**Kick-off: load carrier for the regional health authority**

The authority is tendering for driverless carriers to take supplies from its central stores to the wards' hand-over points, a job that porters now do with trolleys. We need a low, backpack-style AGV: goods ride on a flat deck on its back. Plan for 120 a year. Price will be scored next to upkeep, so this is a middle-priced product.

**Load.** 100 kg, usually in 600 x 400 mm totes. The load's centre may lie 200 mm from the middle lengthwise, 100 mm sideways and 250 mm above the deck. Nothing may stand proud of the deck.

**Routes.** Dry, heated buildings with smooth sealed floors, hollows up to 5 mm and ramps up to 2 degrees. It must travel at 0.6 m/s or more and turn round in a 1.1 m aisle.

**Size.** At most 950 mm long, 600 mm wide and 320 mm to the deck. Empty, at most 100 kg, the limit of the stores' lift tables.

**Energy.** An 8-hour shift at the tender's average draw of 110 W. The existing chargers serve 25.6 V packs. Charging must be possible with the load on. One person must be able to change the battery in ten minutes.

**People.** Staff and visitors share the corridors. ISO 3691-4 applies. It must notice people on every side, stop within 0.4 m from full speed with full load, and offer an emergency stop on both flanks. Staff must be able to push a stalled unit clear. Some sites will order a contact bumper later, so prepare for one.

**Upkeep.** The authority's own technicians will replace wearing parts on site with hand tools.

Processes, suppliers and layout are open. Please bring a concept with the load cases worked out, and say plainly where it falls short.

# The design

**What the floor and the load ask for**

I expect 83 to 93 kg empty and take 93, so 193 kg loaded. Pulling away up a 2 degree ramp at 0.3 m/s² needs 66 N for the slope, 58 N to accelerate and about 38 N for rolling at 2 %: 162 N. Stopping at 1 m/s² down the same ramp needs 193 + 66 - 38 = 221 N. These forces must come through the tyres.

To turn in 1.1 m it has to spin about its own middle. Two driven wheels on the centre line do that with two motors. Steered and driven wheels would too, but with four motors and more height.

**Six wheels on a floor that is not flat**

An off-centre load needs a support near each corner, so I put four swivel castors at x ±180, y ±320. With two drive wheels that makes six contacts, and on a rigid frame a 5 mm hollow would leave a drive wheel in the air. Springing the castors instead would let the deck lean under an off-centre tote. So the frame stands rigidly on the castors, and each drive wheel hangs on a sprung rocker.

The rocker pivots 175 mm behind the wheel, and its spring pushes 100 mm ahead of it. The spring is 2.8 mm wire, 30 mm across, 3.5 N/mm, set from 99 to 65 mm: 119 N. At the tyre that gives 119 x 275/175 = 187 N, and with about 75 N of the drive's own weight, 260 N. The payload doesn't change it. Some 390 N of the empty robot stays on the castors, so on an even floor all six wheels touch; over a hollow one castor may hang free.

The pivot is 65 mm above the floor, so pulling forward unloads the tyre by 65/175 of the pull. At a friction of 0.6, each tyre slips at 0.6 x 260/(1 + 0.6 x 0.37) = 128 N, or 255 N for both. In a 5 mm hollow the spring relaxes by 8 mm and 213 N remain. Both exceed 162 N. Braking forward presses the tyres down. Braking in reverse has 255 N against 221 on an even ramp, but only 213 with both wheels in a hollow. The rocker swings ±3 degrees, 9 mm at the tyre, between rubber stops.

Spinning on the spot also has to drag the castors round. The tyres offer 255 x 0.22 = 56 N m, or 47 in a hollow. I estimate a need of about 41 N m, or 44 in the hollow, with hard castor treads crowned by 3 mm, so that they stand on a small spot. This margin is thin and needs a test.

**Getting the drive between the wheels**

Each wheel needs 162/2 x 0.075 = 6 N m. A 200 W servo motor gives 0.64 N m; through 30:1 at 90 % that is 17 N m, so grip sets the limit, not the motor. At 2,550 rpm the 150 mm wheel runs at 0.67 m/s.

The rockers' inner faces are 340 mm apart and each motor is 122 mm long. That leaves 48 mm behind each, too little for a two-stage in-line gearbox. I put the reduction inside the wheel as a bought planetary hub, with the tyre's middle between the middles of its two bearings. Motor and hub centre in the same 50 mm bore of the 10 mm rocker plate.

Both rockers turn on one 25 mm axle. Its two stands are reamed in line after welding, which keeps the wheels parallel. Each rocker has a turned sleeve with two bushes, and the tyre's middle lies between the bushes' middles.

**Seeing all round under a flat deck**

Scanners on top would take the deck, and one at each end would leave the flanks blind. I raise the deck 49 mm above the body and let two 270 degree lidars, on diagonal corners, look out through the gap. A closed neck, 400 mm wide, hides everything that crosses it. The charge socket and brake release sit in the neck's left side, reachable with the load on.

The deck is 6 mm steel. With 1,000 N in a line midway between the side rails, 360 mm apart, a strip 300 mm wide sees 1,000 x 360/4 ÷ (300 x 6²/6) = 50 MPa. A 3 mm plate would see 200 MPa and couldn't hold the 4.7 mm deep countersinks. A 10 mm plate adds some 13 kg, more than the mass limit safely leaves.

The hatch rests on a 5 mm ledge that reaches 9 mm into the opening. 1,000 N on one spot of its lip spreads over some 18 mm on the way to the deck's edge: 1,000 x 9 ÷ (18 x 5²/6) = 120 MPa. A 2 mm ledge would see 750 MPa and bend. The ledge is welded along both edges; the inner seam fills a 3 mm bevel under the deck's edge, so that the hatch still lies flat. The model doesn't draw this bevel; it is ground before welding.

Twelve hexagon spacers carry the deck. They pass through 25 mm holes in the shell and stand on the frame's rails, so the 1.5 mm shell carries no payload. From the rails the load goes down corner posts of 25 x 25 x 2 tube into the castor seats; two middle posts tie the side rails to the base plate. Even the whole 100 kg over one castor, plus its share of the robot, comes to about 110 kg; the castors are rated at 130.

**Energy and stopping**

A lithium iron phosphate pack of 25.6 V and 50 Ah holds 1,280 Wh. I keep a tenth back, so that the controls can still wake. The rest lasts 1,152/110 = 10.5 h. A 40 Ah pack would be 2.5 kg lighter, but its 8.4 h leave almost nothing for ageing. Eight 50 Ah cells of about 148 x 27 x 130 mm make a row 216 mm long, which fits the case of 240 x 160 x 185 mm with room for the protection board above. The pack stands under a lift-out hatch with flush handles. Three screws, a clamp and three plugs free it, and no plug fits the wrong socket.

A safety controller reads the lidars, the stop buttons and the wheel speeds. Each stop is a controlled ramp at 1 m/s², then torque goes off and the brakes close. The stop buttons sit in dishes 36 mm deep, 5 mm below the skin, where a passing trolley can't knock them.

**Making 120 a year**

That number doesn't pay for press tools. Frame and shell are welded from sawn tube and from laser-cut sheet, folded or rolled; the stop buttons' dishes are spun, and the frame's guide pins turned. Rails are drilled and threads tapped after welding, because heat moves holes. Rockers are milled in one set-up so that wheel and pivot are parallel. Motors, hubs, castors, lidars and controls are catalogue items, except for an interface board of our own.

**Cables, assembly and service**

Motor cables have a loop for the rocker's swing. The shell has its own harness and a junction box at each end; two trunks come up inside the neck and unplug from above.

The frame is welded and coated first. Then come castors, battery cradle, power plate, axle, rockers, control shelf and lidars. The shell, wired and tested on the bench, is lowered over two pins that guide it for the last 170 mm. Spacers, deck, battery and hatch follow. With deck and shell off and the frame jacked up, a drive wheel comes away sideways after eight screws, because the base plate is open beside it.

**Check against the brief**

- Payload 100 kg: met by calculation, for totes and for all of it on one spot of the hatch's edge. With the load at its limits, a ramped stop tips with about 90 N m on the slope, while some 170 N m hold the far castors down. A locked-wheel skid with such a load is a miss for now, and is to be tested; at a friction of 0.6 it reaches 2 m/s² and tips with about 150 N m, as much as then holds, so the motors need weaker brakes that leave the far castors on the floor.
- Totes, nothing proud: met; the deck is 860 x 530 mm and flush.
- Speed: met, 0.67 m/s.
- Ramps and hollows: grip for driving met by calculation at a friction of 0.6; spinning in a hollow to be tested. A fully loaded stop in reverse down a ramp is a miss with both wheels in a hollow: 213 N of grip against 221. In reverse it must slow more gently; 0.8 m/s² needs 182 N and takes 0.28 m, which leaves 0.18 s for detection.
- Aisle: met in size; it sweeps a 915 mm circle over its sonars, and a tote kept within the deck's length and width at most 1,010 mm. Whether the lidars' field for turning fits in the 90 mm left on each side, or 45 mm beside such a tote, is to be tested.
- Size: met, 863 x 535 x 280 mm over gauge and buttons.
- Mass: not shown. My estimate of 83 to 93 kg is close to the 100 allowed, and the low lidars and the reserve battery add a few; the sum must be redone once they are chosen, and the robot weighed.
- Shift: met at 110 W, 10.5 h with a new pack, and enough until 23 % of its capacity is lost; 40 Ah would miss it after about 5 %. The draw itself is to be measured.
- Charger voltage: met, the pack has the 25.6 V that the chargers serve; their plug and current are to be asked of the authority.
- Charging under load: met, the socket opens sideways in the 49 mm gap below the deck.
- Battery change in ten minutes: to be timed.
- Stopping in 0.4 m: the ramp takes 0.22 m, which leaves 0.26 s for detection; to be tested.
- Noticing people on every side: missed for someone lying down. The lidars cover all sides, but scan more than 225 mm above the floor; the sonars look lower, but only at the ends and outside the stop circuit. More lidars must scan low over the floor on all sides and join that circuit; two may not be enough, as castors and skirt leave them no open corner.
- ISO 3691-4: missed with that gap still open; the rest is to be assessed. Each flank has its stop button.
- Pushing a stalled unit: met only while the control and brake supplies live and no stop button is pressed. With a dead or missing battery the brakes stay shut, and the need is missed. A small reserve battery must feed them, and the controls that open them, while the release is held.
- Bumper: holes and inputs are ready.
- Upkeep with hand tools: to be tried; reaching a drive wheel means lifting deck and shell.
- Price: not costed.

One weakness lies outside the brief's list. Loaded, it takes a square step above about 2 mm only with a run-up, by my estimate. Higher door sills would need small ramps; whether the routes have any, and may get them, is still to be asked of the authority.

The model that follows doesn't have the low lidars, the weaker brakes, the reserve battery or the gentler stop in reverse yet. Next:

1. Settle how many low lidars it takes, and find their places and safety inputs.
2. Work out a brake torque that stops it within 0.4 m and keeps the far castors down, and look for a motor with such a brake.
3. Size the reserve battery and plan its wiring.
4. Set the gentler stop in reverse, and lengthen the controller's 0.8 s limit to suit.

All four hold up its release.

design.py (build123d, millimetres) builds the pieces and their assembly, and ends with product, the parts list, where each made piece names the folder of its shop programs. Its other words: bodies: what moves as one, the first standing still; joins: how the copies of a body hold; joints: a tree, each at 0 in the pose drawn; holds_by: the pair that keeps a setting, or hand, or load; loose: taken away before the rest moves; stops: copies that meet at the end of a range; couples: gears, screws, belts and cables; rolls: how it runs on the floor; springs: their two ends; cables: drawn only; order: each copy with the way it comes from, and how far; show: about six seconds of the product at work; along: threaded on before the wire is fixed; carries: the load of its use; yearly: how many are made in a year; spec: the ratings, loads, sizes and flows of such a product; drives: what moves each axis; tools: tool points with their payload; unit: two parts of one bought reducer or screw. Part 1 of 4:

FILE: design.py
"""Load-carrying AGV: a fixed deck over a sheet-steel body, two drive wheels and four castors. The frame stands on
the castors, and a sprung rocker on each side presses its drive wheel to the floor.

The front, with the touch panel, faces -y; the robot's left is +x."""
from itertools import accumulate
from math import asin, atan2, cos, degrees, radians, sin, sqrt, tan

from build123d import *


CLEARANCE = {3: 3.4, 4: 4.5, 5: 5.5, 6: 6.6, 8: 9}  # holes for screws
PITCH = {3: 0.5, 4: 0.7, 5: 0.8, 6: 1, 8: 1.25, 10: 1.5}
TAP_ROOM = 4  # drilled depth beyond a blind thread
CLINCH_HOLE = {3: 4.2, 4: 5.4, 5: 6.4}

# Outline that deck and shell share
HALF_W, HALF_L = 265, 430
END_R, CORNER_R = 750, 70
BLEND = 2  # flat between the rolled end and the rolled corner
END_CENTRE = HALF_L - END_R
CORNER_X = HALF_W - CORNER_R
CORNER_Y = END_CENTRE + sqrt((END_R - CORNER_R) ** 2 + BLEND**2 - CORNER_X**2)
END_ANGLE = degrees(atan2(CORNER_X, CORNER_Y - END_CENTRE) - atan2(BLEND, END_R - CORNER_R))

# Deck and hatch
DECK_TOP, DECK_T = 280, 6
DECK_Z = DECK_TOP - DECK_T
SIDE_RAIL_X, END_RAIL_Y = 180, 300  # the deck's screws stand over the frame's rails
SIDE_FIXINGS, END_FIXINGS = (-210, 0, 210), (-156, 0, 156)
FIXINGS = [(s * SIDE_RAIL_X, y) for s in (1, -1) for y in SIDE_FIXINGS] + [(x, s * END_RAIL_Y) for s in (1, -1) for x in END_FIXINGS]
DECK_SINK, DECK_SCREW_HEAD = 16, 13.44
HATCH_Y, HATCH_W, HATCH_L = -187, 322, 190  # the opening in the deck
TAB_W, TAB_L = 62, 25
HATCH_GAP, HATCH_EDGE = 1.5, 1
LEDGE_T, LEDGE_IN, LEDGE_OUT = 5, 9, 7  # how far the ledge reaches into the opening and under the deck
HANDLE_X, HANDLE_L, HANDLE_W, HANDLE_T, HANDLE_R = 78, 108, 72, 2.5, 4
HANDLE_SCREWS = (61, 97)
WELL_L, WELL_W, WELL_X, WELL_DEPTH, WELL_WALL = 87, 40, -6, 13, 2  # the handle's dish; +x is its outboard side
BAIL_X, BAIL_T, BAIL_ARM = 17, 7, 8
HANDLE_WINDOW, HANDLE_WINDOW_X, HANDLE_FIT = (55, 92), -1.5, 0.5
HANDLE_POCKET = (HANDLE_W + 2 * HANDLE_FIT, HANDLE_L + 2 * HANDLE_FIT, HANDLE_R + HANDLE_FIT)

# Shell
SHEET, SHEET_R = 1.5, 1.5
SHELL_BOTTOM, SHELL_TOP = 30, 225
WALL_TOP = SHELL_TOP - SHEET
SEAM_Y = 314  # ground welds between end walls and side walls
TOP_OPENING = (320, 560, 15)
SPACER_HOLE, SHELL_SCREW_Y = 25, 255  # the spacers pass through the shell, so that it carries no payload
SHELL_SCREWS = [(s * SIDE_RAIL_X, s * y) for s in (1, -1) for y in (SHELL_SCREW_Y, -SHELL_SCREW_Y)]
NECK_W, NECK_R, NECK_TOP = 400, 50, DECK_Z - 2.5
NECK_END_R = 660  # between their corners the neck's ends follow the shell's
NECK_X = NECK_W / 2 - NECK_R
NECK_Y = END_CENTRE + sqrt((NECK_END_R - NECK_R) ** 2 + BLEND**2 - NECK_X**2)
NECK_ANGLE = degrees(atan2(NECK_X, NECK_Y - END_CENTRE) - atan2(BLEND, NECK_END_R - NECK_R))
NECK_HOLE_Y, NECK_HOLE_Z = 62, 238  # two bare holes in its right side
CHARGE_Y, RELEASE_Y, FITTING_Z = -50, 60, 248  # charge socket and brake release in its left side, reached with the load on
CHARGE_D, CHARGE_HOLE, CHARGE_FLANGE, CHARGE_DEEP = 24, 24.5, 30, 32
CHARGE_POLES, CHARGE_TAB_X, CHARGE_TAB_L = 8, 7, 5  # the tabs of the switch that its plug opens
AERIAL_AT, AERIAL_D, AERIAL_H = (135, 344), 9, 31  # a quarter wave, upright in the open gap at each end, just outside the lidars' sweep
GROMMET_X, GROMMET_Y, GROMMET_HOLE, GROMMET_BORE = 22, 326, 16, 12  # behind the end rail and inside the neck
JUNCTION, JUNCTION_Y = (56, 36, 34), 368  # under the shell top at each end, between the panel's clamp screws
BUMPER_Z = 46  # bare holes for the optional bumper
BUMPER_HOLES = [(33, 12), (56, 6.5), (274, 6.5)]  # y to both sides of the middle, diameter
BUMPER_SLOT, BUMPER_SLOT_ANGLE = (15, 6), 67
BUMPER_LEAD, BUMPER_LEAD_ANGLE = 13, 50
SONAR_Z, SONAR_X, SONAR_ANGLE = 90, 90, 57
SONAR_D, SONAR_HOLE, SONAR_BEZEL, SONAR_DEPTH = 19.8, 20.6, 25, 12  # the hole allows for the roll and the coat
SONAR_SOCKET, SONAR_SOCKET_Z = (4, 8, 5), -8  # sunk in both sides of its body
LIGHT_Z, LIGHT_H, LIGHT_Y, LIGHT_X = 171, 7, 326, 191  # the slot runs from y on the side to x on the end
DIFFUSER_T, DIFFUSER_H, DIFFUSER_LAP = 3, 17, 10
CARRIER_DEEP, CARRIER_FLOOR, CARRIER_RIM = 5.5, 1, 2  # a channel behind the diffuser, on whose floor the LED strip sticks and faces out
CARRIER_INSET = SHEET + DIFFUSER_T
STRIP_T, STRIP_H, STRIP_INSET = 0.5, 10, CARRIER_INSET + CARRIER_DEEP - CARRIER_FLOOR
LED, LED_PITCH = (5, 5, 1.6), 16
RECESS_Z, RECESS_W, RECESS_H, RECESS_Y = 152, 140, 114, 417
RECESS_RELIEF = 2  # the rims stop short of the floor's corners
PANEL_BEZEL, PANEL_CUTOUT, PANEL_GLASS, PANEL_DEPTH = (128, 102, 6), (119, 93), (95, 56), 26
PANEL_CLAMP_X, PANEL_CLAMP_Z, PANEL_CLAMP_T, PANEL_SCREW_Y, PANEL_SCREW_L = 35, -13, 10, 4.5, 20
PANEL_PLUG, PLUG_OUT = (15, 10), 8
GAUGE_Z, GAUGE_BEZEL, GAUGE_CUTOUT, GAUGE_DEPTH = 195, (64, 32, 2), (58.5, 27.5), 15
GAUGE_GLASS, GAUGE_GLASS_X = (36, 19), -7
STOP_Y, STOP_Z, STOP_HOLE = -248, 134, 22.5  # mounting hole of IEC 60947-5-1, 22.3 to 22.7
DISH_D, DISH_DEPTH, DISH_R = 66, 36, 5
DISH_WALL = DISH_DEPTH - SHEET  # its rim is welded to the back of the side wall
STOP_D, STOP_COLLAR, STOP_COLLAR_H, STOP_HEAD, STOP_HEAD_H, STOP_RISE, STOP_TRAVEL = 22, 29.5, 11, 40, 13, 31, 5
STOP_THREAD, STOP_DEEP, STOP_BLOCK_L, STOP_TERMINALS = 11, 27, 38, 28
BUTTON_Y, BUTTON_Z, BUTTON_HOLE = -177, (152, 114), STOP_HOLE
BUTTON_D, BUTTON_HEAD, BUTTON_HEAD_H, BUTTON_CAP, BUTTON_TRAVEL, BUTTON_THREAD, BUTTON_DEEP = 22, 25, 2.2, 17, 3, 16, 30
BUTTON_TAB, BUTTON_TAB_L = 5.5, 7
LIDAR_OUT, LIDAR_CUTOUT, LIDAR_RELIEF = 25, 56, 3  # from the corner's centre along its diagonal
LIDAR_W, LIDAR_BASE_H, LIDAR_HEAD_D, LIDAR_HEAD_H, LIDAR_SCREWS = 50, 40, 44, 42, 40
LIDAR_Z = SHELL_TOP - 2 - LIDAR_BASE_H
LIDAR_LEADS, LIDAR_SLEEVE, LIDAR_SINK = {"supply": -6, "network": 6}, 2, 4  # the leads leave its underside

# Frame
BASE_Z, BASE_T, BASE_INSET = 28, 4, 8  # 6.5 mm inside the skirt, for two weldments that each hold 3 mm
BASE_TOP = BASE_Z + BASE_T
TUBE, TUBE_WALL, TUBE_R = 25, 2, 3
RIVET_NUT_HOLE, RIVET_NUT_HEAD = 11, 1.5
RAIL_TOP = WALL_TOP - RIVET_NUT_HEAD
RAIL_Z = RAIL_TOP - TUBE / 2
SIDE_RAIL_L, END_RAIL_L = 2 * END_RAIL_Y - TUBE, 2 * SIDE_RAIL_X + TUBE
POST_Y, VENT_D = 150, 4
STAND_X, STAND_T, STAND_W, STAND_TIP, STAND_TOP = SIDE_RAIL_X - TUBE / 2, 8, 60, 36, RAIL_TOP - 5  # x: its outboard face, which laps the side rail
CROSS_Y, CROSS_L = (55, -72), 2 * (STAND_X - STAND_T)
CASTOR_Y, CASTOR_OPENING = 320, 142
CASTOR_D, CASTOR_W, CASTOR_H, CASTOR_OFF = 75, 32, 100, 30  # the axle trails the swivel by CASTOR_OFF
CASTOR_PL, CASTOR_PW, CASTOR_PT, CASTOR_HX, CASTOR_HY, CASTOR_HOLE = 76, 76, 3, 60, 60, 8.5  # its plate
CASTOR_T, CASTOR_HUB, CASTOR_AXLE, CASTOR_RACE, CASTOR_RH = 3, 38, 8, 54, 9  # its fork
CASTOR_CROWN, CASTOR_EDGE_R = 3, 2  # a hard, crowned tread stands on a small spot, so that the tyres' grip swings it round under full load
WELD_NUT_AF, WELD_NUT_H, WELD_NUT_HOLE = 14, 6.5, 10.5  # DIN 929 M8
SEAT_T, SEAT_R, SEAT_W, SEAT_LEG, SEAT_CORNER, SEAT_REACH = 5, 6, 84, 56, 5, 75  # reach: from the swivel axis to the inside of a leg
CORNER_POST_L, MIDDLE_POST_L = RAIL_TOP - TUBE - CASTOR_H - SEAT_T, RAIL_TOP - TUBE - BASE_TOP
NOTCH_X, NOTCH_L, NOTCH_R = 162, 150, 25  # open to the side, so that wheel and rocker slide off
FLOOR_WINDOW = (150, 90, 15)  # under the battery cradle
SPACER_AF, SPACER_L, SPACER_STUD, SPACER_TAP = 17, DECK_Z - WALL_TOP, 20, 19
SPACER_RELIEF = (6.2, 3)
LIDAR_SHELF, LIDAR_SHELF_X, LIDAR_SHELF_HOLE = (84, LIDAR_W, 3), -17, 26
LEVEL_PAD_D, LEVEL_PAD_BORE, LEVEL_PAD_T, LEVEL_GAP = 10, 4.5, 6, 5.1  # the screws squeeze the pads to this gap; 0.4 more or less tilts the scan by 1.1 degrees
RUBBER_T = 4

# Two pins on the frame lead the shell down from before its fittings reach the rails, and hold its skirt in rubber
PIN_X, PIN_Y, PIN_D, PIN_L, PIN_PLAY = 241, -143, 12, 184, 0.2
PIN_TIP, PIN_CONE, PIN_EDGE = 4, 15, 0.5
LUG_Z, LUG_W, LUG_LEG, LUG_HOLE, LUG_BORE = 42, 32, 20, 18, 14  # bore: of the grommet in its hole

# Rockers. Their springs put 260 N on each tyre, whatever the deck carries; the castors take the rest.
PIVOT_Y, PIVOT_Z, SWING = 175, 65, 3  # the swing lets a drive wheel follow a step or hollow of 9 mm
ROCKER_X, ROCKER_T, LOBE_D, BOSS_D = 180, 10, 104, 60  # x: its outboard face
ROCKER_MIDDLE = ROCKER_X - ROCKER_T / 2
ROCKER_KEEL, ROCKER_NOSE, ROCKER_BACK = 46, 80, 88  # heights above the floor
SPRING_X, SPRING_Y = 212, -100
SPRING_WIRE, SPRING_D, SPRING_COILS, SPRING_FREE, SPRING_L = 2.8, 30, 9, 99, 65
SPRING_SEAT, SPRING_SEAT_T, SPRING_SEAT_X = (70, 38, 4), 8, 22  # x: its middle, from the rocker's
SPRING_RECESS, SPRING_PLAY, SPRING_HOLE = 2, 0.5, 14
SPRING_Z = ROCKER_NOSE + SPRING_SEAT_T - SPRING_RECESS
SPRING_TOP, SPRING_WASHER_T, SPRING_BOLT_L = SPRING_Z + SPRING_L, 1.5, 150
TENON, TENON_PLAY = (20, 6), 0.3
BUFFER_D, BUFFER_H, BUFFER_TAP = 25, 15, 7  # under the rocker's nose, it ends the droop
BUMP_D, BUMP_L, BUMP_BORE = 20, 50, 7.5  # pushed on the bolt, it centres the spring and ends the rise
SLEEVE_D, SLEEVE_L, SLEEVE_SPIGOT, SLEEVE_PLAY = 32, 55, 7, 0.03
SLEEVE_FLANGE, SLEEVE_FLANGE_T, SLEEVE_PCD = 58, 8, 46
BUSH_BORE, BUSH_D, BUSH_L, BUSH_FLANGE, BUSH_WALL = 20, 23, 21.5, 30, 1.5
BUSH_PRESS = 0.05  # wrapped bush ISO 3547, oversize in its H7 bore
AXLE_D, AXLE_PLAY, AXLE_EDGE, AXLE_TAP, END_PLAY = 25, 0.05, 0.8, 20, 0.4  # the pivot axle, which both rockers share
AXLE_SHOULDER, AXLE_END = ROCKER_X - SLEEVE_SPIGOT - BUSH_WALL - END_PLAY / 2, ROCKER_X + SLEEVE_L + BUSH_WALL + END_PLAY / 2
KEEPER, KEEPER_T, KEEPER_SCREWS, KEEPER_BITE, KEEPER_PLAY = (40, 20, 2), 5, 22, 4, 0.15  # it keeps the axle from sliding and turning
KEEPER_Y = AXLE_D / 2 - KEEPER_BITE + KEEPER[1] / 2
END_WASHER_T = 2.5

# Drive modules
WHEEL_X, WHEEL_D, WHEEL_W = 220, 150, 45
AXLE_Z = WHEEL_D / 2
RATIO, STAGE_RATIO = 30, 96 / 21
PILOT_D, PILOT_PLAY, PILOT_EDGE = 50, 0.03, 0.5  # 60 mm servo flange: pilot 50, four M5 on 70, shaft 14 with a 5 mm key
MOTOR_W, MOTOR_PCD, MOTOR_FLANGE, MOTOR_L, MOTOR_COVER_L, MOTOR_BORE = 60, 70, 8, 98, 24, 52
SHAFT_D, SHAFT_L, KEY_W, KEY_OUT = 14, 30, 5, 2
MOTOR_BEARING, MOTOR_BEARING_Z = (15, 32, 9), (-9, -66)
STATOR_Z, STATOR_L, ROTOR_D = -51, 34, 30
MOTOR_PLUG_Z, MOTOR_PLUG = {"power": -30, "brake": -72, "encoder": -110}, (22, 16, 16)
SPINDLE_D, SPINDLE_PCD, SPINDLE_FLANGE = 100, 84, 8
HUB_BEARING, HUB_BEARING_Z, SEAL_Z = (60, 78, 10), (18, 39), 9.5
HUB_SHOULDER, HUB_RIB, HUB_NUT_H = 64, 73, 4  # what the inner and the outer rings bear on
HUB_D, HUB_Z, HUB_PCD, HUB_SCREWS = 96, 9, 115, 8
RIM_Z = WHEEL_X - WHEEL_W / 2 - ROCKER_X
SUN_D, PLANET_D, PLANET_PCD, PLANET_W, PLANET_PIN, PLANET_Z = 14.4, 26, 41, 7, 8, (54, 65)
RING_GEAR_D = 84
RIM_D, RIM_EDGE, RIM_SINK, RIM_SINK_D, JACK_THREAD = 134, 1, 8, 10, 12
JACK_ANGLE = 180 / HUB_SCREWS
TREAD_CROWN, TREAD_R = 0.8, 3
WASHER_T = 1.6

# Battery
BATTERY_W, BATTERY_L, BATTERY_H, BATTERY_PLAY = 240, 160, 185, 2
BATTERY_Z = BASE_TOP + SHEET + RUBBER_T
BATTERY_TOP = BATTERY_Z + BATTERY_H
BATTERY_PLUG_L, BATTERY_PLUG_H, BATTERY_PLUG_Y, PLUG_REACH, PLUG_GRIP = 30, 16, 62, 12, 0.02
BATTERY_SOCKETS = {"power": (60, 36), "charge": (97, 20), "data": (-95, 20)}  # x, and the plug's width
POLES = {"power": (18, 10, 11), "charge": (9.5, 7, 8)}  # pitch, the square plus pole and the round minus pole: a plug fits one socket, one way up
DATA_BLADE, DATA_KEY = (16, 3), (3, 7)  # an L, too wide for any pole's chamber
CRADLE_SIDE, CRADLE_LIP, CRADLE_LIP_H, CRADLE_WINDOW = 150, 190, 16, (90, 120, 12)
FLARE_L, FLARE_ANGLE = 14, 30  # the lips lead the battery in from wherever the hatch admits it
CRADLE_SCREWS, MAT_HOLE = (200, 110), 13
PAD_T, PAD_SQUEEZE = 10, 3.2  # closed-cell foam; it holds the battery down with about 360 N
CLAMP_Z = BATTERY_TOP + PAD_T - PAD_SQUEEZE
CRADLE_X, CRADLE_Y, CRADLE_H = (BATTERY_W + SHEET) / 2 + BATTERY_PLAY, (BATTERY_L + SHEET) / 2 + BATTERY_PLAY, CLAMP_Z - BASE_TOP  # x, y: to the middle of the sheet
CLAMP_L, CLAMP_W, CLAMP_T, PAD_L = 296, 50, 4, 200
CLAMP_SCREWS = [(139, 15), (139, -15), (-139, 0)]
FUSE_BOX, FUSE_AT, FUSE_SCREWS = (20, 24, 22), (138, 50), 34  # on the cradle's flange, under the hatch

# Electrics
PLATE_T, PLATE_R = 2, 2
STANDOFF_L, PILLAR_L, PILLAR_TAP = 10, 120, 10
POWER_PLATE, POWER_PLATE_Y, POWER_PLATE_CUT = (288, 194), 170, 22  # its rear corners clear the castors
POWER_TOP = BASE_TOP + STANDOFF_L + PLATE_T
STANDOFFS = [(s * x, y) for x, y in ((100, 80), (128, 232)) for s in (1, -1)]
DRIVER, DRIVER_X, DRIVER_Y, DRIVER_SCREWS = (70, 118, 36), 72, 122, 130
DRIVER_PLUGS = {"stop": -44, "bus": -22, "encoder": 0, "supply": 22, "power": 44}  # along it, outward
PLUG_H = 10
FOOT_PLATE_T = 2
DIN_Y, DIN_L, DIN_SCREWS = 240, 240, 180  # the row lies open below the top opening
DIN_W, DIN_H, DIN_T, DIN_CHANNEL = 35, 7.5, 1, 27  # top-hat rail EN 60715
DIN_UNITS = {  # width, length, height, and the height of the terminals
    "clamp": (5, 56, 28, 20), "breaker": (18, 82, 68, 48), "block": (30, 82, 45, 40), "relay": (18, 82, 62, 44), "precharge": (18, 82, 62, 44),
    "contactor": (36, 82, 62, 44), "monitor": (22.5, 90, 100, 80), "controller": (45, 90, 100, 80)}
DIN_ROW = ["clamp", "block", "relay", "relay", "contactor", "precharge", "contactor", "monitor", "controller", "clamp"]
BLOCK, FIRST_RELAY, SECOND_RELAY, FIRST, PRECHARGE, SECOND, MONITOR, CONTROLLER = range(1, 9)  # places in the row
MONITOR_SOCKET, MONITOR_SOCKET_Z = (14, 6, 10), {"left": 56, "right": 72}  # for the encoders, in its front end
TERMINAL_PITCH, TERMINAL_EDGE, TERMINAL_DEEP = 8.5, 6, 4
DIN_GAP = 0.5
DIN_EDGES = list(accumulate((-DIN_UNITS[kind][0] - DIN_GAP for kind in DIN_ROW), initial=DIN_L / 2 - DIN_GAP))
DIN_X = [(a + b) / 2 for a, b in zip(DIN_EDGES, DIN_EDGES[1:])]
SHELF_W, SHELF_FRONT, SHELF_REAR, SHELF_LIP = 312, -102, 188, 15
SHELF_TOP = BASE_TOP + PILLAR_L + PLATE_T
PILLARS = [(s * x, y) for x, y in ((138, -46), (150, 140)) for s in (1, -1)]
BOARD, BOARD_Y, BOARD_T, BOARD_STANDOFF = (160, 90, 3), 5, 1.6, 10
BOARD_HOLES, BOARD_HOLE = [(x, y) for y in (-40, 40) for x in (-75, 0, 75)], 3.2
BOARD_Z = SHELF_TOP - PLATE_T + BOARD_STANDOFF
SOCKET_Y = 38
SOCKETS = {  # on the interface board: x, and the front (-1) or rear (1) edge
    "shell": (30, -1), "battery": (-35, -1), "speaker": (-60, -1),
    "router": (60, 1), "computer bus": (16, 1), "computer": (-11, 1), "driver bus": (-28, 1), "safety": (-44.5, 1), "supply": (-63, 1)}
COMPUTER, COMPUTER_AT, COMPUTER_SCREWS = (140, 100, 48), (-36, 132), (154, 70)
ROUTER, ROUTER_AT, ROUTER_SCREWS = (70, 80, 26), (85, 120), 94
CONVERTER, CONVERTER_Y, CONVERTER_SCREWS, CONVERTER_PLUGS = (110, 70, 35), 355, 122, {"in": 35, "out": -35}  # on the base plate, which cools it
BREAKER_Y, BREAKER_RAIL_L, BREAKER_SCREWS = -83, 30, 14  # its lever lies under the hatch's tab
SPEAKER_Y, SPEAKER_W, SPEAKER_SCREWS, SPEAKER_H = -335, 66, 53, 33
SOUND_HOLE, SOUND_PITCH = 11, 17
COMPUTER_PLUGS, COMPUTER_PLUG_Z, COMPUTER_PLUG_OUT = {"sound": -45, "supply": -15, "bus": 15, "network": 45}, 20, 6
ROUTER_PLUGS = {"supply": (-22, -22), "computer": (0, -22), "front lidar": (22, -22), "front aerial": (-22, 22), "rear lidar": (0, 22), "rear aerial": (22, 22)}
LANE_PITCH = 7  # cables run side by side on the shelf, and under the shell top outside the rails
LOW_RUN, HIGH_RUN, SHELL_RUN = SHELF_TOP + LANE_PITCH, SHELF_TOP + 2 * LANE_PITCH, WALL_TOP - LANE_PITCH
LANES, SHELL_LANES = ([first + k * LANE_PITCH for k in range(4)] for first in (128, 207))
SADDLE, SADDLE_WALL, SADDLE_Y, SHELL_SADDLE_Y = (32, 16, 20), 1.2, (0, 165), (-120, 60, 240)

UP, DOWN = (Align.CENTER, Align.CENTER, Align.MIN), (Align.CENTER, Align.CENTER, Align.MAX)
BEHIND = (Align.CENTER, Align.MAX, Align.CENTER)


# ---------------------------------------------------------------- places and sketches that pieces share

def facing(x, y, z, angle):
    """A place on an upright wall: z points out of it, at this angle from +x, and y is up."""
    a = radians(angle)
    return Location(Plane((x, y, z), (-sin(a), cos(a), 0), (cos(a), sin(a), 0)))


def on_side(side, y, z):
    return facing(side * HALF_W, y, z, 90 - 90 * side)


def on_end(x, z):
    """On the outside of the end that faces +y."""
    return facing(x, END_CENTRE + sqrt(END_R**2 - x**2), z, 90 - degrees(asin(x / END_R)))


def on_corner(side, angle, z):
    a = radians(angle)
    return facing(side * (CORNER_X + CORNER_R * cos(a)), CORNER_Y + CORNER_R * sin(a), z, 90 - side * (90 - angle))


def grid(pitch_x, pitch_y):
    return [(i * pitch_x / 2, j * pitch_y / 2) for j in (-1, 1) for i in (-1, 1)]


def circle_of(pcd, count, start=0):
    return [(pcd / 2 * cos(radians(start + 360 * k / count)), pcd / 2 * sin(radians(start + 360 * k / count))) for k in range(count)]


FRONT, OVER = Rot(0, 0, 180), Rot(180, 0, 0)
HALF_TURNS = [Location(), FRONT]
SONAR_PLACES = [on_corner(1, SONAR_ANGLE, SONAR_Z), on_end(SONAR_X, SONAR_Z), on_end(-SONAR_X, SONAR_Z), on_corner(-1, SONAR_ANGLE, SONAR_Z)]
LIDAR_PLACE = Pos(CORNER_X, -CORNER_Y) * Rot(0, 0, -45) * Pos(LIDAR_OUT, 0)  # front left; x looks out
CORNERS = [(1, 1), (-1, 1), (-1, -1), (1, -1)]
CASTORS = [(i * SIDE_RAIL_X, j * CASTOR_Y) for i, j in CORNERS]
CASTOR_HOLES = grid(CASTOR_HX, CASTOR_HY)
BUFFERS, SPRINGS, PINS = ([(x, y), (-x, y)] for x, y in ((ROCKER_MIDDLE, SPRING_Y), (SPRING_X, SPRING_Y), (PIN_X, PIN_Y)))
GROMMETS = [(GROMMET_X, GROMMET_Y), (-GROMMET_X, GROMMET_Y)]
AERIALS = [(s * AERIAL_AT[0], s * AERIAL_AT[1]) for s in (1, -1)]
LEVELLERS = grid(LIDAR_SCREWS, LIDAR_SCREWS)
FUSE_NUTS = [(FUSE_AT[0], FUSE_AT[1] + s * FUSE_SCREWS / 2) for s in (1, -1)]
CRADLE_HOLES = [(x, HATCH_Y + y) for x, y in grid(*CRADLE_SCREWS)]
FUSE_HOLES = [(x, HATCH_Y + y) for x, y in FUSE_NUTS]
SPEAKER_HOLES = [(x, SPEAKER_Y + y) for x, y in grid(SPEAKER_SCREWS, SPEAKER_SCREWS)]
CONVERTER_HOLES = [(s * CONVERTER_SCREWS / 2, CONVERTER_Y) for s in (1, -1)]
POWER_NUTS = [(s * DRIVER_X + end * DRIVER_SCREWS / 2, DRIVER_Y) for s in (1, -1) for end in (1, -1)] + [(s * DIN_SCREWS / 2, DIN_Y) for s in (1, -1)]
SHELF_NUTS = ([(COMPUTER_AT[0] + x, COMPUTER_AT[1] + y) for x, y in grid(*COMPUTER_SCREWS)]
              + [(ROUTER_AT[0], ROUTER_AT[1] + s * ROUTER_SCREWS / 2) for s in (1, -1)] + [(0, BREAKER_Y + s * BREAKER_SCREWS / 2) for s in (1, -1)])
SHELF_STANDOFFS = [(x, BOARD_Y + y) for x, y in BOARD_HOLES]
PIVOT = (PIVOT_Y, PIVOT_Z - AXLE_Z)  # on the rocker, from the wheel's axis
SLEEVE_HOLES = circle_of(SLEEVE_PCD, 4, 45)
PIVOT_HOLES = [(PIVOT[0] + x, PIVOT[1] + y) for x, y in SLEEVE_HOLES]
KEEPER_HOLES = [(s * KEEPER_SCREWS / 2, KEEPER_Y) for s in (1, -1)]
MOTOR_HOLES, SPINDLE_HOLES = circle_of(MOTOR_PCD, 4, 45), circle_of(SPINDLE_PCD, 6)
WHEEL_HOLES, JACK_HOLES = circle_of(HUB_PCD, HUB_SCREWS), circle_of(HUB_PCD, 2, JACK_ANGLE)


def bulged(end_r, corner_r, corner_x, corner_y, end_angle):
    """An outline with straight sides, round corners and ends that bulge about END_CENTRE."""
    s, c = sin(radians(end_angle)), cos(radians(end_angle))
    end = Vector(end_r * s, END_CENTRE + end_r * c)
    corner, side = end + Vector(c, -s) * BLEND, (corner_x + corner_r, corner_y)
    with BuildSketch() as outline:
        with BuildLine():
            flank = [Line(end, corner), RadiusArc(corner, side, corner_r)]
            mirror(flank, Plane.YZ)
            ThreePointArc(end, (0, END_CENTRE + end_r), (-end.X, end.Y))
            mirror(about=Plane.XZ)
            for x in (side[0], -side[0]):
                Line((x, corner_y), (x, -corner_y))
        make_face()
    return outline.sketch


def plan(inset=0):
    """The body's outline from above, so far inside the shell's skin."""
    return bulged(END_R - inset, CORNER_R - inset, CORNER_X, CORNER_Y, END_ANGLE)


def corner_band(outer, inner, lap):
    """A band between two insets of the outline, round the corner at +x +y, that runs lap past the light slot's ends."""
    a, b = on_side(1, LIGHT_Y - lap, 0), on_end(LIGHT_X - lap, 0)
    ends = [(place * Pos(0, 0, out)).position for place, out in ((a, -10), (a, 10), (b, 10), (b, -10))]
    with BuildSketch() as band:
        add(plan(outer))
        add(plan(inner), mode=Mode.SUBTRACT)
        Polygon(ends[0], ends[1], (ends[1].X, ends[2].Y), ends[2], ends[3], align=None, mode=Mode.INTERSECT)
    return band.sketch


def hatch_outline(grow, radius):
    """The deck's opening with its tab, about the opening's middle."""
    with BuildSketch() as outline:
        Rectangle(HATCH_W + 2 * grow, HATCH_L + 2 * grow)
        with Locations((0, HATCH_L / 2)):
            Rectangle(TAB_W + 2 * grow, 2 * (TAB_L + grow))
        fillet(outline.vertices(), radius)
    return outline.sketch


def half_section(*corners):
    """The section of a round piece, from (diameter, z) corners."""
    with BuildSketch(Plane.XZ) as section:
        with BuildLine():
            Polyline(*[(d / 2, z) for d, z in corners], close=True)
        make_face()
    return section.sketch


def folded(plane, thickness, radius, *corners):
    """The section of a bent sheet, from the corners of its middle line."""
    with BuildSketch(plane) as section:
        with BuildLine():
            FilletPolyline(*corners, radius=radius + thickness / 2)
        trace(line_width=thickness)
    return section.sketch


def holes(places, diameter):
    """Round holes in the sketch that is being drawn."""
    with Locations(*places):
        Circle(diameter / 2, mode=Mode.SUBTRACT)


def ring(outer, bore, height):
    with BuildPart() as part:
        with BuildSketch():
            Circle(outer / 2)
            Circle(bore / 2, mode=Mode.SUBTRACT)
        extrude(amount=height)
    return part.part


def barbs(half_height, width):
    """Two spring catches above and below a body that is pushed into the shell's wall; their ramps take any wall from the bare sheet to 1 mm more."""
    with BuildSketch(Plane.YZ) as catches:
        with BuildLine():
            Polyline((half_height - 1, 0), (half_height + 0.7, -1.7 * SHEET), (half_height - 1, -SHEET - 10), close=True)
        make_face()
        mirror(about=Plane.YZ)
    extrude(catches.sketch, width / 2, both=True)


# ---------------------------------------------------------------- deck and hatch

def make_deck():
    with BuildPart() as deck:
        with BuildSketch():
            add(plan())
            with Locations((0, HATCH_Y)):
                add(hatch_outline(0, 1), mode=Mode.SUBTRACT)
        extrude(amount=DECK_T)
        with Locations(*[(x, y, DECK_T) for x, y in FIXINGS]):
            CounterSinkHole(CLEARANCE[6] / 2, DECK_SINK / 2, counter_sink_angle=90)
    return deck.part


def make_hatch_ledge():
    with BuildPart() as ledge:
        with BuildSketch():
            add(hatch_outline(LEDGE_OUT, 4))
            add(hatch_outline(-LEDGE_IN, 4), mode=Mode.SUBTRACT)
        extrude(amount=LEDGE_T)
    return ledge.part


HANDLE_PLACES = [turn * Pos(HANDLE_X, 0, DECK_T) for turn in HALF_TURNS]


def make_hatch():
    with BuildPart() as hatch:
        with BuildSketch():
            add(hatch_outline(-HATCH_GAP, 3))
            with Locations(*[(s * (HANDLE_X + HANDLE_WINDOW_X), 0) for s in (1, -1)]):
                RectangleRounded(*HANDLE_WINDOW, 5, mode=Mode.SUBTRACT)
        extrude(amount=DECK_T)
        chamfer(hatch.faces().sort_by(Axis.Z)[-1].outer_wire().edges(), HATCH_EDGE)
        with BuildSketch(Plane.XY.offset(DECK_T)):  # the handles lie flush; round corners
            with GridLocations(2 * HANDLE_X, 0, 2, 1):
                RectangleRounded(*HANDLE_POCKET)
        extrude(amount=-HANDLE_T, mode=Mode.SUBTRACT)
        with Locations(*HANDLE_PLACES), Locations(*grid(*HANDLE_SCREWS)):
            Hole(3 / 2)
    return hatch.part


def make_handle_dish():
    with BuildPart() as dish:
        with BuildSketch():
            RectangleRounded(HANDLE_W, HANDLE_L, HANDLE_R)
        extrude(amount=-HANDLE_T)
        fillet(dish.edges().group_by(Axis.Z)[-1], 1)
        with BuildSketch():
            with Locations((HANDLE_WINDOW_X, 0)):
                RectangleRounded(HANDLE_WINDOW[0] - 2 * HANDLE_FIT, HANDLE_WINDOW[1] - 2 * HANDLE_FIT, 5)
        extrude(amount=-WELL_DEPTH - WELL_WALL)
        with BuildSketch():  # room for the fingers
            with Locations((WELL_X, 0)):
                RectangleRounded(WELL_W, WELL_L, 3)
        extrude(amount=-WELL_DEPTH, mode=Mode.SUBTRACT)
        with Locations((BAIL_X + 1, 0, 0)), GridLocations(0, WELL_L - BAIL_ARM - 1, 1, 2):  # slots for the bail's arms
            Box(BAIL_T + 6, BAIL_ARM + 1, BAIL_T, align=DOWN, mode=Mode.SUBTRACT)
        with Locations(Location((BAIL_X, 0, -BAIL_T / 2), (90, 0, 0))):
            Cylinder(1.6, WELL_L + 2.4, mode=Mode.SUBTRACT)
        with Locations((BAIL_X, 0, 0)):
            Box(BAIL_T - 1, WELL_L - 2 * BAIL_ARM - 2, BAIL_T, align=DOWN)
        with Locations((WELL_X - WELL_W / 2 + 3, 0, -BAIL_T)), GridLocations(0, WELL_L - 6, 1, 2):  # the bail lies on these
            Box(6, 6, WELL_DEPTH - BAIL_T, align=DOWN)
        with Locations(*grid(*HANDLE_SCREWS)):
            CounterSinkHole(CLEARANCE[3] / 2, 6.72 / 2, counter_sink_angle=90)
    return dish.part


def make_handle_bail():
    tip = WELL_X - WELL_W / 2 + HANDLE_FIT
    with BuildPart() as bail:
        with BuildSketch():
            with Locations((tip, 0)):
                Rectangle(BAIL_X - tip, WELL_L - 1, align=(Align.MIN, Align.CENTER))
            with Locations((tip + BAIL_ARM, 0)):
                Rectangle(WELL_W, WELL_L - 1 - 2 * BAIL_ARM, align=(Align.MIN, Align.CENTER), mode=Mode.SUBTRACT)
            fillet(vertices().filter_by(lambda v: v.X < 0), 3)
        extrude(amount=-BAIL_T)
        fillet(bail.edges().group_by(Axis.Z)[-1].filter_by(lambda e: e.center().X < BAIL_X - 1), 1.2)
        for side in (1, -1):
            with Locations(Location((BAIL_X, side * (WELL_L - 1) / 2, -BAIL_T / 2), (side * 90, 0, 0))):
                Cylinder(BAIL_T / 2, BAIL_ARM, align=UP)
                Cylinder(1.5, 1.5, align=DOWN)
    return bail.part


# ---------------------------------------------------------------- shell

def end_wall(opening, opening_z):
    """The rolled wall at +y, with the opening for the panel or the gauge."""
    with BuildPart() as wall:
        with BuildSketch(Plane.XY.offset(SHELL_BOTTOM)):
            add(plan())
            add(plan(SHEET), mode=Mode.SUBTRACT)
            with Locations((0, SEAM_Y)):
                Rectangle(3 * HALF_W, HALF_L, align=(Align.CENTER, Align.MIN), mode=Mode.INTERSECT)
        extrude(amount=WALL_TOP - SHELL_BOTTOM)
        with BuildSketch(Plane.XY.offset(LIGHT_Z)):
            add(corner_band(-1, SHEET + 1, 0))
            mirror(about=Plane.YZ)
        extrude(amount=LIGHT_H / 2, both=True, mode=Mode.SUBTRACT)
        round_holes = [(place, SONAR_HOLE) for place in SONAR_PLACES]
        for side in (1, -1):
            round_holes += [(on_side(side, LIGHT_Y, LIGHT_Z), LIGHT_H), (on_end(side * LIGHT_X, LIGHT_Z), LIGHT_H), (on_corner(side, BUMPER_LEAD_ANGLE, BUMPER_Z), BUMPER_LEAD)]
        for place, diameter in round_holes:
            with Locations(place):
                Cylinder(diameter / 2, 12, mode=Mode.SUBTRACT)
        with BuildSketch(on_end(0, BUMPER_Z), *[on_corner(side, BUMPER_SLOT_ANGLE, BUMPER_Z) for side in (1, -1)]):
            SlotOverall(*BUMPER_SLOT)
        extrude(amount=6, both=True, mode=Mode.SUBTRACT)
        with Locations(on_end(0, opening_z)):
            Box(*opening, 20, mode=Mode.SUBTRACT)
    return wall.part


def make_front_wall():
    return end_wall((RECESS_W, RECESS_H), RECESS_Z)


def make_rear_wall():
    return end_wall(GAUGE_CUTOUT, GAUGE_Z)


def make_side_wall():
    """Lies flat: x along the robot, y up from the floor."""
    with BuildPart() as wall:
        with BuildSketch():
            with Locations((0, SHELL_BOTTOM)):
                Rectangle(2 * SEAM_Y, WALL_TOP - SHELL_BOTTOM, align=(Align.CENTER, Align.MIN))
            holes([(STOP_Y, STOP_Z)], DISH_D)
            holes([(BUTTON_Y, z) for z in BUTTON_Z], BUTTON_HOLE)
            for y, diameter in BUMPER_HOLES:
                holes([(y, BUMPER_Z), (-y, BUMPER_Z)], diameter)
        extrude(amount=SHEET)
    return wall.part


def make_shell_top():
    with BuildPart() as top:
        with BuildSketch():
            add(plan())
            RectangleRounded(*TOP_OPENING, mode=Mode.SUBTRACT)
            holes(FIXINGS, SPACER_HOLE)
            holes(SHELL_SCREWS, CLEARANCE[8] + 2)
            holes(GROMMETS, GROMMET_HOLE)
            holes(AERIALS, CLEARANCE[6])
            with Locations(*[turn * LIDAR_PLACE for turn in HALF_TURNS]):
                Rectangle(LIDAR_CUTOUT, LIDAR_CUTOUT, mode=Mode.SUBTRACT)
                holes(grid(LIDAR_CUTOUT - 1, LIDAR_CUTOUT - 1), LIDAR_RELIEF)
        extrude(amount=SHEET)
    return top.part


def neck_half():
    """The half at +x."""
    with BuildPart() as neck:
        with BuildSketch():
            for inset, mode in ((0, Mode.ADD), (SHEET, Mode.SUBTRACT)):
                add(bulged(NECK_END_R - inset, NECK_R - inset, NECK_X, NECK_Y, NECK_ANGLE), mode=mode)
            Rectangle(NECK_W, 2 * HALF_L, align=(Align.MIN, Align.CENTER), mode=Mode.INTERSECT)
        extrude(amount=NECK_TOP - SHELL_TOP)
    return neck.part


def make_neck_half():
    with BuildPart() as neck:
        add(neck_half())
        with Locations(*[facing(NECK_W / 2, y, NECK_HOLE_Z - SHELL_TOP, 0) for y in (NECK_HOLE_Y, -NECK_HOLE_Y)]):
            Cylinder(CLEARANCE[6] / 2, 6, mode=Mode.SUBTRACT)
    return neck.part


def make_left_neck_half():
    with BuildPart() as neck:
        add(neck_half())
        for y, diameter in ((CHARGE_Y, CHARGE_HOLE), (RELEASE_Y, BUTTON_HOLE)):
            with Locations(facing(NECK_W / 2, y, FITTING_Z - SHELL_TOP, 0)):
                Cylinder(diameter / 2, 6, mode=Mode.SUBTRACT)
    return neck.part


def recess_rim(x):
    """How far the inside of the front wall stands before the recess's floor."""
    return END_CENTRE + sqrt((END_R - SHEET) ** 2 - x**2) - RECESS_Y


def make_screen_recess():
    """A shallow tray behind the front wall; the floor's front is z = 0, and the rims end on the wall's curve."""
    x, y, rim = (RECESS_W + SHEET) / 2, (RECESS_H + SHEET) / 2, recess_rim(0) + 1
    with BuildPart() as tray:
        extrude(folded(Plane.XZ, SHEET, SHEET_R, (-x, rim), (-x, -SHEET / 2), (x, -SHEET / 2), (x, rim)), RECESS_H / 2 - RECESS_RELIEF, both=True)
        extrude(folded(Plane.YZ, SHEET, SHEET_R, (-y, rim), (-y, -SHEET / 2), (y, -SHEET / 2), (y, rim)), RECESS_W / 2 - RECESS_RELIEF, both=True)
        with Locations(Location((0, 0, END_CENTRE - RECESS_Y), (90, 0, 0))):
            Cylinder(END_R - SHEET, 2 * RECESS_H, mode=Mode.INTERSECT)
        Box(*PANEL_CUTOUT, 4 * SHEET, mode=Mode.SUBTRACT)
    return tray.part


def make_stop_dish():
    """The floor's inside is z = 0."""
    with BuildPart() as dish:
        with Locations((0, 0, -SHEET)):
            Cylinder(DISH_D / 2 + SHEET, DISH_WALL + SHEET, align=UP)
        fillet(dish.edges().sort_by(Axis.Z)[0], DISH_R + SHEET)
        offset(amount=-SHEET, openings=dish.faces().sort_by(Axis.Z)[-1])
        Hole(STOP_HOLE / 2)
    return dish.part


def make_light_diffuser():
    with BuildPart() as diffuser:
        extrude(corner_band(SHEET, SHEET + DIFFUSER_T, DIFFUSER_LAP), DIFFUSER_H / 2, both=True)
    return diffuser.part


def make_light_carrier():
    """An aluminium channel whose rims lie on the back of the diffuser; it also cools the LEDs."""
    with BuildPart() as carrier:
        extrude(corner_band(CARRIER_INSET, CARRIER_INSET + CARRIER_DEEP, DIFFUSER_LAP), DIFFUSER_H / 2, both=True)
        extrude(corner_band(SHEET, STRIP_INSET, DIFFUSER_LAP + 1), DIFFUSER_H / 2 - CARRIER_RIM, both=True, mode=Mode.SUBTRACT)
    return carrier.part


def make_light_strip():
    """Its adhesive back lies on the carrier's floor; the LEDs look out at the slot."""
    step = degrees(LED_PITCH / (CORNER_R - STRIP_INSET))
    lamps = [on_side(1, CORNER_Y - LED_PITCH / 2, 0), *[on_corner(1, (k + 0.5) * step, 0) for k in range(5)], *[on_end(LIGHT_X + k * LED_PITCH, 0) for k in range(2)]]
    with BuildPart() as strip:
        extrude(corner_band(STRIP_INSET - STRIP_T, STRIP_INSET, DIFFUSER_LAP), STRIP_H / 2, both=True)
        with Locations(*lamps), Locations((0, 0, STRIP_T / 2 - STRIP_INSET)):
            Box(*LED, align=UP)
    return strip.part


def make_pilot_lug():
    """On the pin's axis, with its underside at z = 0; the leg at +x is welded to the side wall."""
    leg = HALF_W - PIN_X - 1.5 * SHEET
    with BuildPart() as lug:
        extrude(folded(Plane.XZ, SHEET, SHEET_R, (-LUG_W / 2, SHEET / 2), (leg, SHEET / 2), (leg, LUG_LEG)), LUG_W / 2, both=True)
        Hole(LUG_HOLE / 2)
    return lug.part


# ---------------------------------------------------------------- bought fittings of the shell; each seats on z = 0 and faces +z

def make_touch_panel():
    with BuildPart() as panel:
        with BuildSketch():
            RectangleRounded(*PANEL_BEZEL[:2], 3)
        extrude(amount=PANEL_BEZEL[2])
        chamfer(panel.edges().group_by(Axis.Z)[-1], 0.8)
        Box(PANEL_CUTOUT[0] - 1, PANEL_CUTOUT[1] - 1, PANEL_DEPTH, align=DOWN)
        with Locations((0, 0, PANEL_BEZEL[2])):
            Box(*PANEL_GLASS, 2.5, align=DOWN, mode=Mode.SUBTRACT)
            with Locations((-PANEL_GLASS[0] / 3, PANEL_GLASS[1] / 2 + 9)):  # pilot lamp
                Hole(1.2, 1)
        with Locations((0, 0, PANEL_CLAMP_Z)), Locations(*grid(2 * PANEL_CLAMP_X, PANEL_CUTOUT[1] - 1)):  # slots for the clamps
            Box(10, 6, 4, mode=Mode.SUBTRACT)
        with Locations((*PANEL_PLUG, -PANEL_DEPTH)):
            Box(31, 12.5, PLUG_OUT, align=DOWN)
    return panel.part


def make_panel_glass():
    with BuildPart() as glass:
        with Locations((0, 0, PANEL_BEZEL[2] - 2.5)):
            Box(*PANEL_GLASS, 2, align=UP)
    return glass.part


def make_panel_clamp():
    """Hooks into the panel's side at y = 0; its screw bears on the back of the recess."""
    with BuildPart() as clamp:
        with Locations((0, PANEL_SCREW_Y, PANEL_CLAMP_Z)):
            Box(12, 2 * PANEL_SCREW_Y, PANEL_CLAMP_T)
        with Locations((0, 0, PANEL_CLAMP_Z)):
            Box(9.8, 5.6, 4)
        with Locations((0, PANEL_SCREW_Y)):
            Hole(4 / 2)
    return clamp.part


def make_battery_gauge():
    with BuildPart() as gauge:
        with BuildSketch():
            RectangleRounded(*GAUGE_BEZEL[:2], 2)
        extrude(amount=GAUGE_BEZEL[2])
        Box(GAUGE_CUTOUT[0] - 0.4, GAUGE_CUTOUT[1] - 0.4, GAUGE_DEPTH, align=DOWN)
        barbs(GAUGE_CUTOUT[1] / 2, 10)
        with Locations((0, 0, -GAUGE_DEPTH)):
            Box(10, 6, PLUG_OUT, align=DOWN)
        with Locations((GAUGE_GLASS_X, 0, GAUGE_BEZEL[2])):
            Box(*GAUGE_GLASS, 1.5, align=DOWN, mode=Mode.SUBTRACT)
        with Locations((GAUGE_BEZEL[0] / 3, 0, GAUGE_BEZEL[2])):
            Cylinder(3.5, 1, align=UP)
    return gauge.part


def make_gauge_glass():
    with BuildPart() as glass:
        with Locations((GAUGE_GLASS_X, 0, GAUGE_BEZEL[2] - 1.5)):
            Box(*GAUGE_GLASS, 1.2, align=UP)
    return glass.part


def make_sonar():
    """Short enough to pass the lidars as the shell is lifted."""
    barb_w = 4
    with BuildPart() as sonar:
        revolve(half_section((0, -SONAR_DEPTH), (SONAR_D, -SONAR_DEPTH), (SONAR_D, 0), (SONAR_BEZEL, 0), (SONAR_BEZEL, 1), (21, 3), (17, 3), (16.5, 1.5), (15, 1.5), (14.5, 2.5), (0, 2.5)), Axis.Z)
        barbs(sqrt(SONAR_HOLE**2 - barb_w**2) / 2, barb_w)
        with Locations((0, 0, SONAR_SOCKET_Z)), GridLocations(SONAR_D - SONAR_SOCKET[0], 0, 2, 1):  # in and out of the chain
            Box(*SONAR_SOCKET, mode=Mode.SUBTRACT)
    return sonar.part

def make_stop_button_body():
    with BuildPart() as body:
        Cylinder(STOP_COLLAR / 2, STOP_COLLAR_H, align=UP)
        fillet(body.edges().group_by(Axis.Z)[-1], 1.2)
        Cylinder(STOP_D / 2, STOP_THREAD, align=DOWN)
        with Locations((0, 0, STOP_COLLAR_H)):
            Hole(9.15, STOP_TRAVEL + 1)
    return body.part


def make_stop_button_head():
    with BuildPart() as head:
        with Locations((0, 0, STOP_RISE)):
            Cylinder(STOP_HEAD / 2, STOP_HEAD_H, align=DOWN)
        fillet(head.edges().group_by(Axis.Z)[-1], 4)
        fillet(head.edges().group_by(Axis.Z)[0], 1.5)
        with Locations((0, 0, STOP_COLLAR_H - 1)):
            Cylinder(9, STOP_RISE - STOP_COLLAR_H - 2, align=UP)
        with BuildSketch(Plane.XY.offset(STOP_RISE)):  # moulded arrows show the way to release it
            for angle in (0, 120, 240):
                SlotArc(CenterArc((0, 0), 11.5, angle, 80), 1.6)
            with PolarLocations(11.5, 3):
                RegularPolygon(3, 3, rotation=30)
        extrude(amount=-0.7, mode=Mode.SUBTRACT)
    return head.part


def make_stop_button_nut():
    with BuildPart() as nut:
        with BuildSketch(Plane.XY.offset(-SHEET)):
            Circle(29 / 2)
            holes(circle_of(29, 12), 3)
            Circle(STOP_D / 2, mode=Mode.SUBTRACT)
        extrude(amount=-6)
    return nut.part


def make_stop_button_contacts():
    with BuildPart() as contacts:
        with Locations((0, 0, -STOP_THREAD)):
            Box(STOP_COLLAR, STOP_COLLAR, 6, align=DOWN)
        fillet(contacts.edges().filter_by(Axis.Z), 2)
        with Locations((0, 0, -STOP_THREAD - 6)), GridLocations(10, 0, 2, 1):  # one block for each channel
            Box(9.7, STOP_BLOCK_L, STOP_DEEP - STOP_THREAD - 6, align=DOWN)
        with Locations((0, 0, -STOP_DEEP)), GridLocations(10, STOP_TERMINALS, 2, 2):  # terminal screws; the wires go in at the blocks' ends
            Cylinder(3.2, 3, mode=Mode.SUBTRACT)
    return contacts.part


def make_push_button_body():
    with BuildPart() as body:
        Cylinder(BUTTON_HEAD / 2, BUTTON_HEAD_H, align=UP)
        chamfer(body.edges().sort_by(Axis.Z)[-1], 0.8)
        Cylinder(BUTTON_D / 2, BUTTON_THREAD, align=DOWN)
        Cylinder(BUTTON_D / 2 - 1, BUTTON_DEEP, align=DOWN)
        with Locations((0, 0, -BUTTON_DEEP)), Locations(*circle_of(2 * BUTTON_TAB, 4)):  # tabs for the push-on socket
            Box(0.5, 2.8, BUTTON_TAB_L, align=DOWN)
        with Locations((0, 0, BUTTON_HEAD_H)):
            CounterBoreHole(BUTTON_CAP / 2 + 0.1, 9.7, 0.25, 2.5 + BUTTON_TRAVEL)
    return body.part


def make_push_button_cap():
    with BuildPart() as cap:
        with Locations((0, 0, BUTTON_HEAD_H - 2.5)):
            Cylinder(BUTTON_CAP / 2, 2.8, align=UP)
        fillet(cap.edges().sort_by(Axis.Z)[-1], 0.25)
    return cap.part


def make_push_button_nut():
    with BuildPart() as nut:
        with BuildSketch(Plane.XY.offset(-SHEET)):
            RegularPolygon(25 / 2, 6, major_radius=False)
            Circle(BUTTON_D / 2, mode=Mode.SUBTRACT)
        extrude(amount=-3)
    return nut.part


def make_aerial():
    with BuildPart() as aerial:
        Cone(AERIAL_D / 2, AERIAL_D / 2 - 1, AERIAL_H, align=UP)
        fillet(aerial.edges().sort_by(Axis.Z)[-1], 2)
        Cylinder(6 / 2, 10, align=DOWN)
    return aerial.part


def make_aerial_nut():
    with BuildPart() as nut:
        with BuildSketch():
            RegularPolygon(10 / 2, 6, major_radius=False)
            Circle(6 / 2, mode=Mode.SUBTRACT)
        extrude(amount=3.2)
    return nut.part


def make_charge_socket():
    with BuildPart() as socket:
        revolve(half_section((0, -CHARGE_DEEP), (CHARGE_D - 3, -CHARGE_DEEP), (CHARGE_D - 3, -12), (CHARGE_D, -12), (CHARGE_D, 0), (CHARGE_FLANGE, 0), (CHARGE_FLANGE, 2),
                             (CHARGE_FLANGE - 2, 3), (19, 3), (19, -9), (15, -9), (15, 1), (0, 1)), Axis.Z)
        with Locations((0, 0, 1)), GridLocations(CHARGE_POLES, 0, 2, 1):  # plus and minus lie sunk in the insert
            Hole(2, 14)
        with Locations((0, 7.5, 1)):  # keyway
            Box(3, 4, 10, align=DOWN, mode=Mode.SUBTRACT)
        with Locations((0, -8.5, -9)):  # the plug's sleeve pushes this plunger in
            Cylinder(0.8, 5, align=UP)
        with Locations((CHARGE_TAB_X, 0, -CHARGE_DEEP)), GridLocations(0, 2.5, 1, 4):  # both poles of its switch
            Box(2.8, 0.5, CHARGE_TAB_L, align=DOWN)
    return socket.part


def make_charge_socket_nut():
    with BuildPart() as nut:
        with BuildSketch(Plane.XY.offset(-SHEET)):
            RegularPolygon(CHARGE_FLANGE / 2, 6, major_radius=False)
            Circle(CHARGE_D / 2, mode=Mode.SUBTRACT)
        extrude(amount=-4)
    return nut.part


def grommet(hole, bore):
    with BuildPart() as part:
        revolve(half_section((bore, 2), (hole + 4, 2), (hole + 5, 0), (hole, 0), (hole, -SHEET), (hole + 5, -SHEET), (hole + 4, -SHEET - 2), (bore, -SHEET - 2)), Axis.Z)
    return part.part


def make_grommet():
    return grommet(GROMMET_HOLE, GROMMET_BORE)


def make_pilot_grommet():
    return grommet(LUG_HOLE, LUG_BORE)


def make_junction_box():
    """Sticks on z = 0; the shell's leads plug into its sides and lid."""
    with BuildPart() as box:
        with BuildSketch():
            RectangleRounded(*JUNCTION[:2], 2)
        extrude(amount=JUNCTION[2])
        with Locations((0, 0, JUNCTION[2])), Locations(*grid(JUNCTION[0] - 8, JUNCTION[1] - 8)):  # the lid's sunk screws
            Hole(2.2, 1.5)
    return box.part


def make_lidar_base():
    with BuildPart() as base:
        with BuildSketch():
            RectangleRounded(LIDAR_W, LIDAR_W, 3)
        extrude(amount=LIDAR_BASE_H)
        chamfer(base.edges().group_by(Axis.Z)[-1], 1)
        with Locations((0, 0, LIDAR_BASE_H)), Locations(*LEVELLERS):  # a key reaches these screws through the shell's cut-out
            CounterBoreHole(CLEARANCE[3] / 2, 3, LIDAR_SINK)
        with Locations(*[(0, y) for y in LIDAR_LEADS.values()]):  # sleeves of its two leads
            Cylinder(3.2, LIDAR_SLEEVE, align=DOWN)
    return base.part


def make_lidar_window():
    with BuildPart() as window:
        with Locations((0, 0, LIDAR_BASE_H)):
            Cone(LIDAR_HEAD_D / 2 - 1.5, LIDAR_HEAD_D / 2, LIDAR_HEAD_H, align=UP)
        fillet(window.edges().sort_by(Axis.Z)[-1], 3)
    return window.part


# ---------------------------------------------------------------- welded frame

def make_base_plate():
    with BuildPart() as base:
        with BuildSketch():
            add(plan(BASE_INSET))
            holes(CASTORS, CASTOR_OPENING)
            with GridLocations(2 * NOTCH_X + HALF_W, 0, 2, 1):
                RectangleRounded(HALF_W, NOTCH_L, NOTCH_R, mode=Mode.SUBTRACT)
            with Locations((0, HATCH_Y)):
                RectangleRounded(*FLOOR_WINDOW, mode=Mode.SUBTRACT)
            holes([(0, SPEAKER_Y)] + [(x, SPEAKER_Y + y) for x, y in circle_of(2 * SOUND_PITCH, 6)], SOUND_HOLE)
            holes(BUFFERS, CLEARANCE[6])
            holes(SPRINGS, WELD_NUT_HOLE)
            holes(PINS, PIN_D + PIN_PLAY)
            holes(PILLARS, CLEARANCE[5])
            holes(STANDOFFS, CLEARANCE[4])
            holes(CRADLE_HOLES + SPEAKER_HOLES + CONVERTER_HOLES, 4)
        extrude(amount=BASE_T)
    return base.part


def make_castor_seat():
    """The underside is z = 0, on the swivel axis; the legs stand at -x and -y."""
    leg, foot = -SEAT_REACH - SEAT_T / 2, BASE_TOP - CASTOR_H
    with BuildPart() as seat:
        with BuildSketch():
            RectangleRounded(SEAT_W, SEAT_W, SEAT_CORNER)
        extrude(amount=SEAT_T)
        for plane in (Plane.XZ, Plane.YZ):
            extrude(folded(plane, SEAT_T, SEAT_R, (leg, foot), (leg, SEAT_T / 2), (0, SEAT_T / 2)), SEAT_LEG / 2, both=True)
        with Locations(*CASTOR_HOLES):
            Hole(WELD_NUT_HOLE / 2)
    return seat.part


def tube(length, wall_holes=()):
    """Square tube along x, with holes (place, diameter) in one wall."""
    with BuildPart() as part:
        with BuildSketch(Plane.YZ):
            RectangleRounded(TUBE, TUBE, TUBE_R)
            RectangleRounded(TUBE - 2 * TUBE_WALL, TUBE - 2 * TUBE_WALL, TUBE_R - TUBE_WALL, mode=Mode.SUBTRACT)
        extrude(amount=length / 2, both=True)
        for place, diameter in wall_holes:
            with Locations(place):
                Hole(diameter / 2, 2 * TUBE_WALL)
    return part.part


SIDE_RAIL_HOLES = [(Pos(x, 0, TUBE / 2), RIVET_NUT_HOLE) for x in (*SIDE_FIXINGS, SHELL_SCREW_Y, -SHELL_SCREW_Y)]
END_RAIL_HOLES = [(Pos(x, 0, TUBE / 2), RIVET_NUT_HOLE) for x in END_FIXINGS]
VENT = [(Pos(0, 0, TUBE / 2), VENT_D)]


def make_side_rail():
    return tube(SIDE_RAIL_L, SIDE_RAIL_HOLES)


def make_end_rail():
    return tube(END_RAIL_L, END_RAIL_HOLES)


def make_corner_post():
    return tube(CORNER_POST_L, VENT)


def make_middle_post():
    return tube(MIDDLE_POST_L, VENT)


def make_cross_member():
    return tube(CROSS_L)


def make_pilot_pin():
    """Stands in its hole, flush with the base plate's underside at z = 0."""
    with BuildPart() as pin:
        revolve(half_section((0, 0), (PIN_D - 2 * PIN_EDGE, 0), (PIN_D, PIN_EDGE), (PIN_D, PIN_L - PIN_CONE), (PIN_TIP, PIN_L), (0, PIN_L)), Axis.Z)
    return pin.part


def make_pivot_stand():
    """The outboard face is z = 0, on the pivot; y is up. Both stands are reamed in line once the frame is welded."""
    foot, top, half, tip = BASE_TOP - PIVOT_Z, STAND_TOP - PIVOT_Z, STAND_W / 2, STAND_TIP / 2
    with BuildPart() as stand:
        with BuildSketch():
            Polygon((-half, foot), (half, foot), (half, half), (tip, top), (-tip, top), (-half, half), align=None)
            holes(KEEPER_HOLES, 6)
        extrude(amount=-STAND_T)
        CounterSinkHole(AXLE_D / 2, AXLE_D / 2 + PILOT_EDGE, counter_sink_angle=90)
    return stand.part


def make_lidar_shelf():
    """In the lidar's own frame; the notch fits round the post."""
    with BuildPart() as shelf:
        with BuildSketch():
            with Locations((LIDAR_SHELF_X, 0)):
                RectangleRounded(*LIDAR_SHELF)
            with Locations(LIDAR_PLACE.inverse() * Pos(SIDE_RAIL_X + TUBE / 2, -END_RAIL_Y - TUBE / 2)):
                RectangleRounded(4 * TUBE, 4 * TUBE, 2, align=(Align.MAX, Align.MIN), mode=Mode.SUBTRACT)
            holes(LEVELLERS, 3)
            Circle(LIDAR_SHELF_HOLE / 2, mode=Mode.SUBTRACT)
        extrude(amount=BASE_T)
    return shelf.part
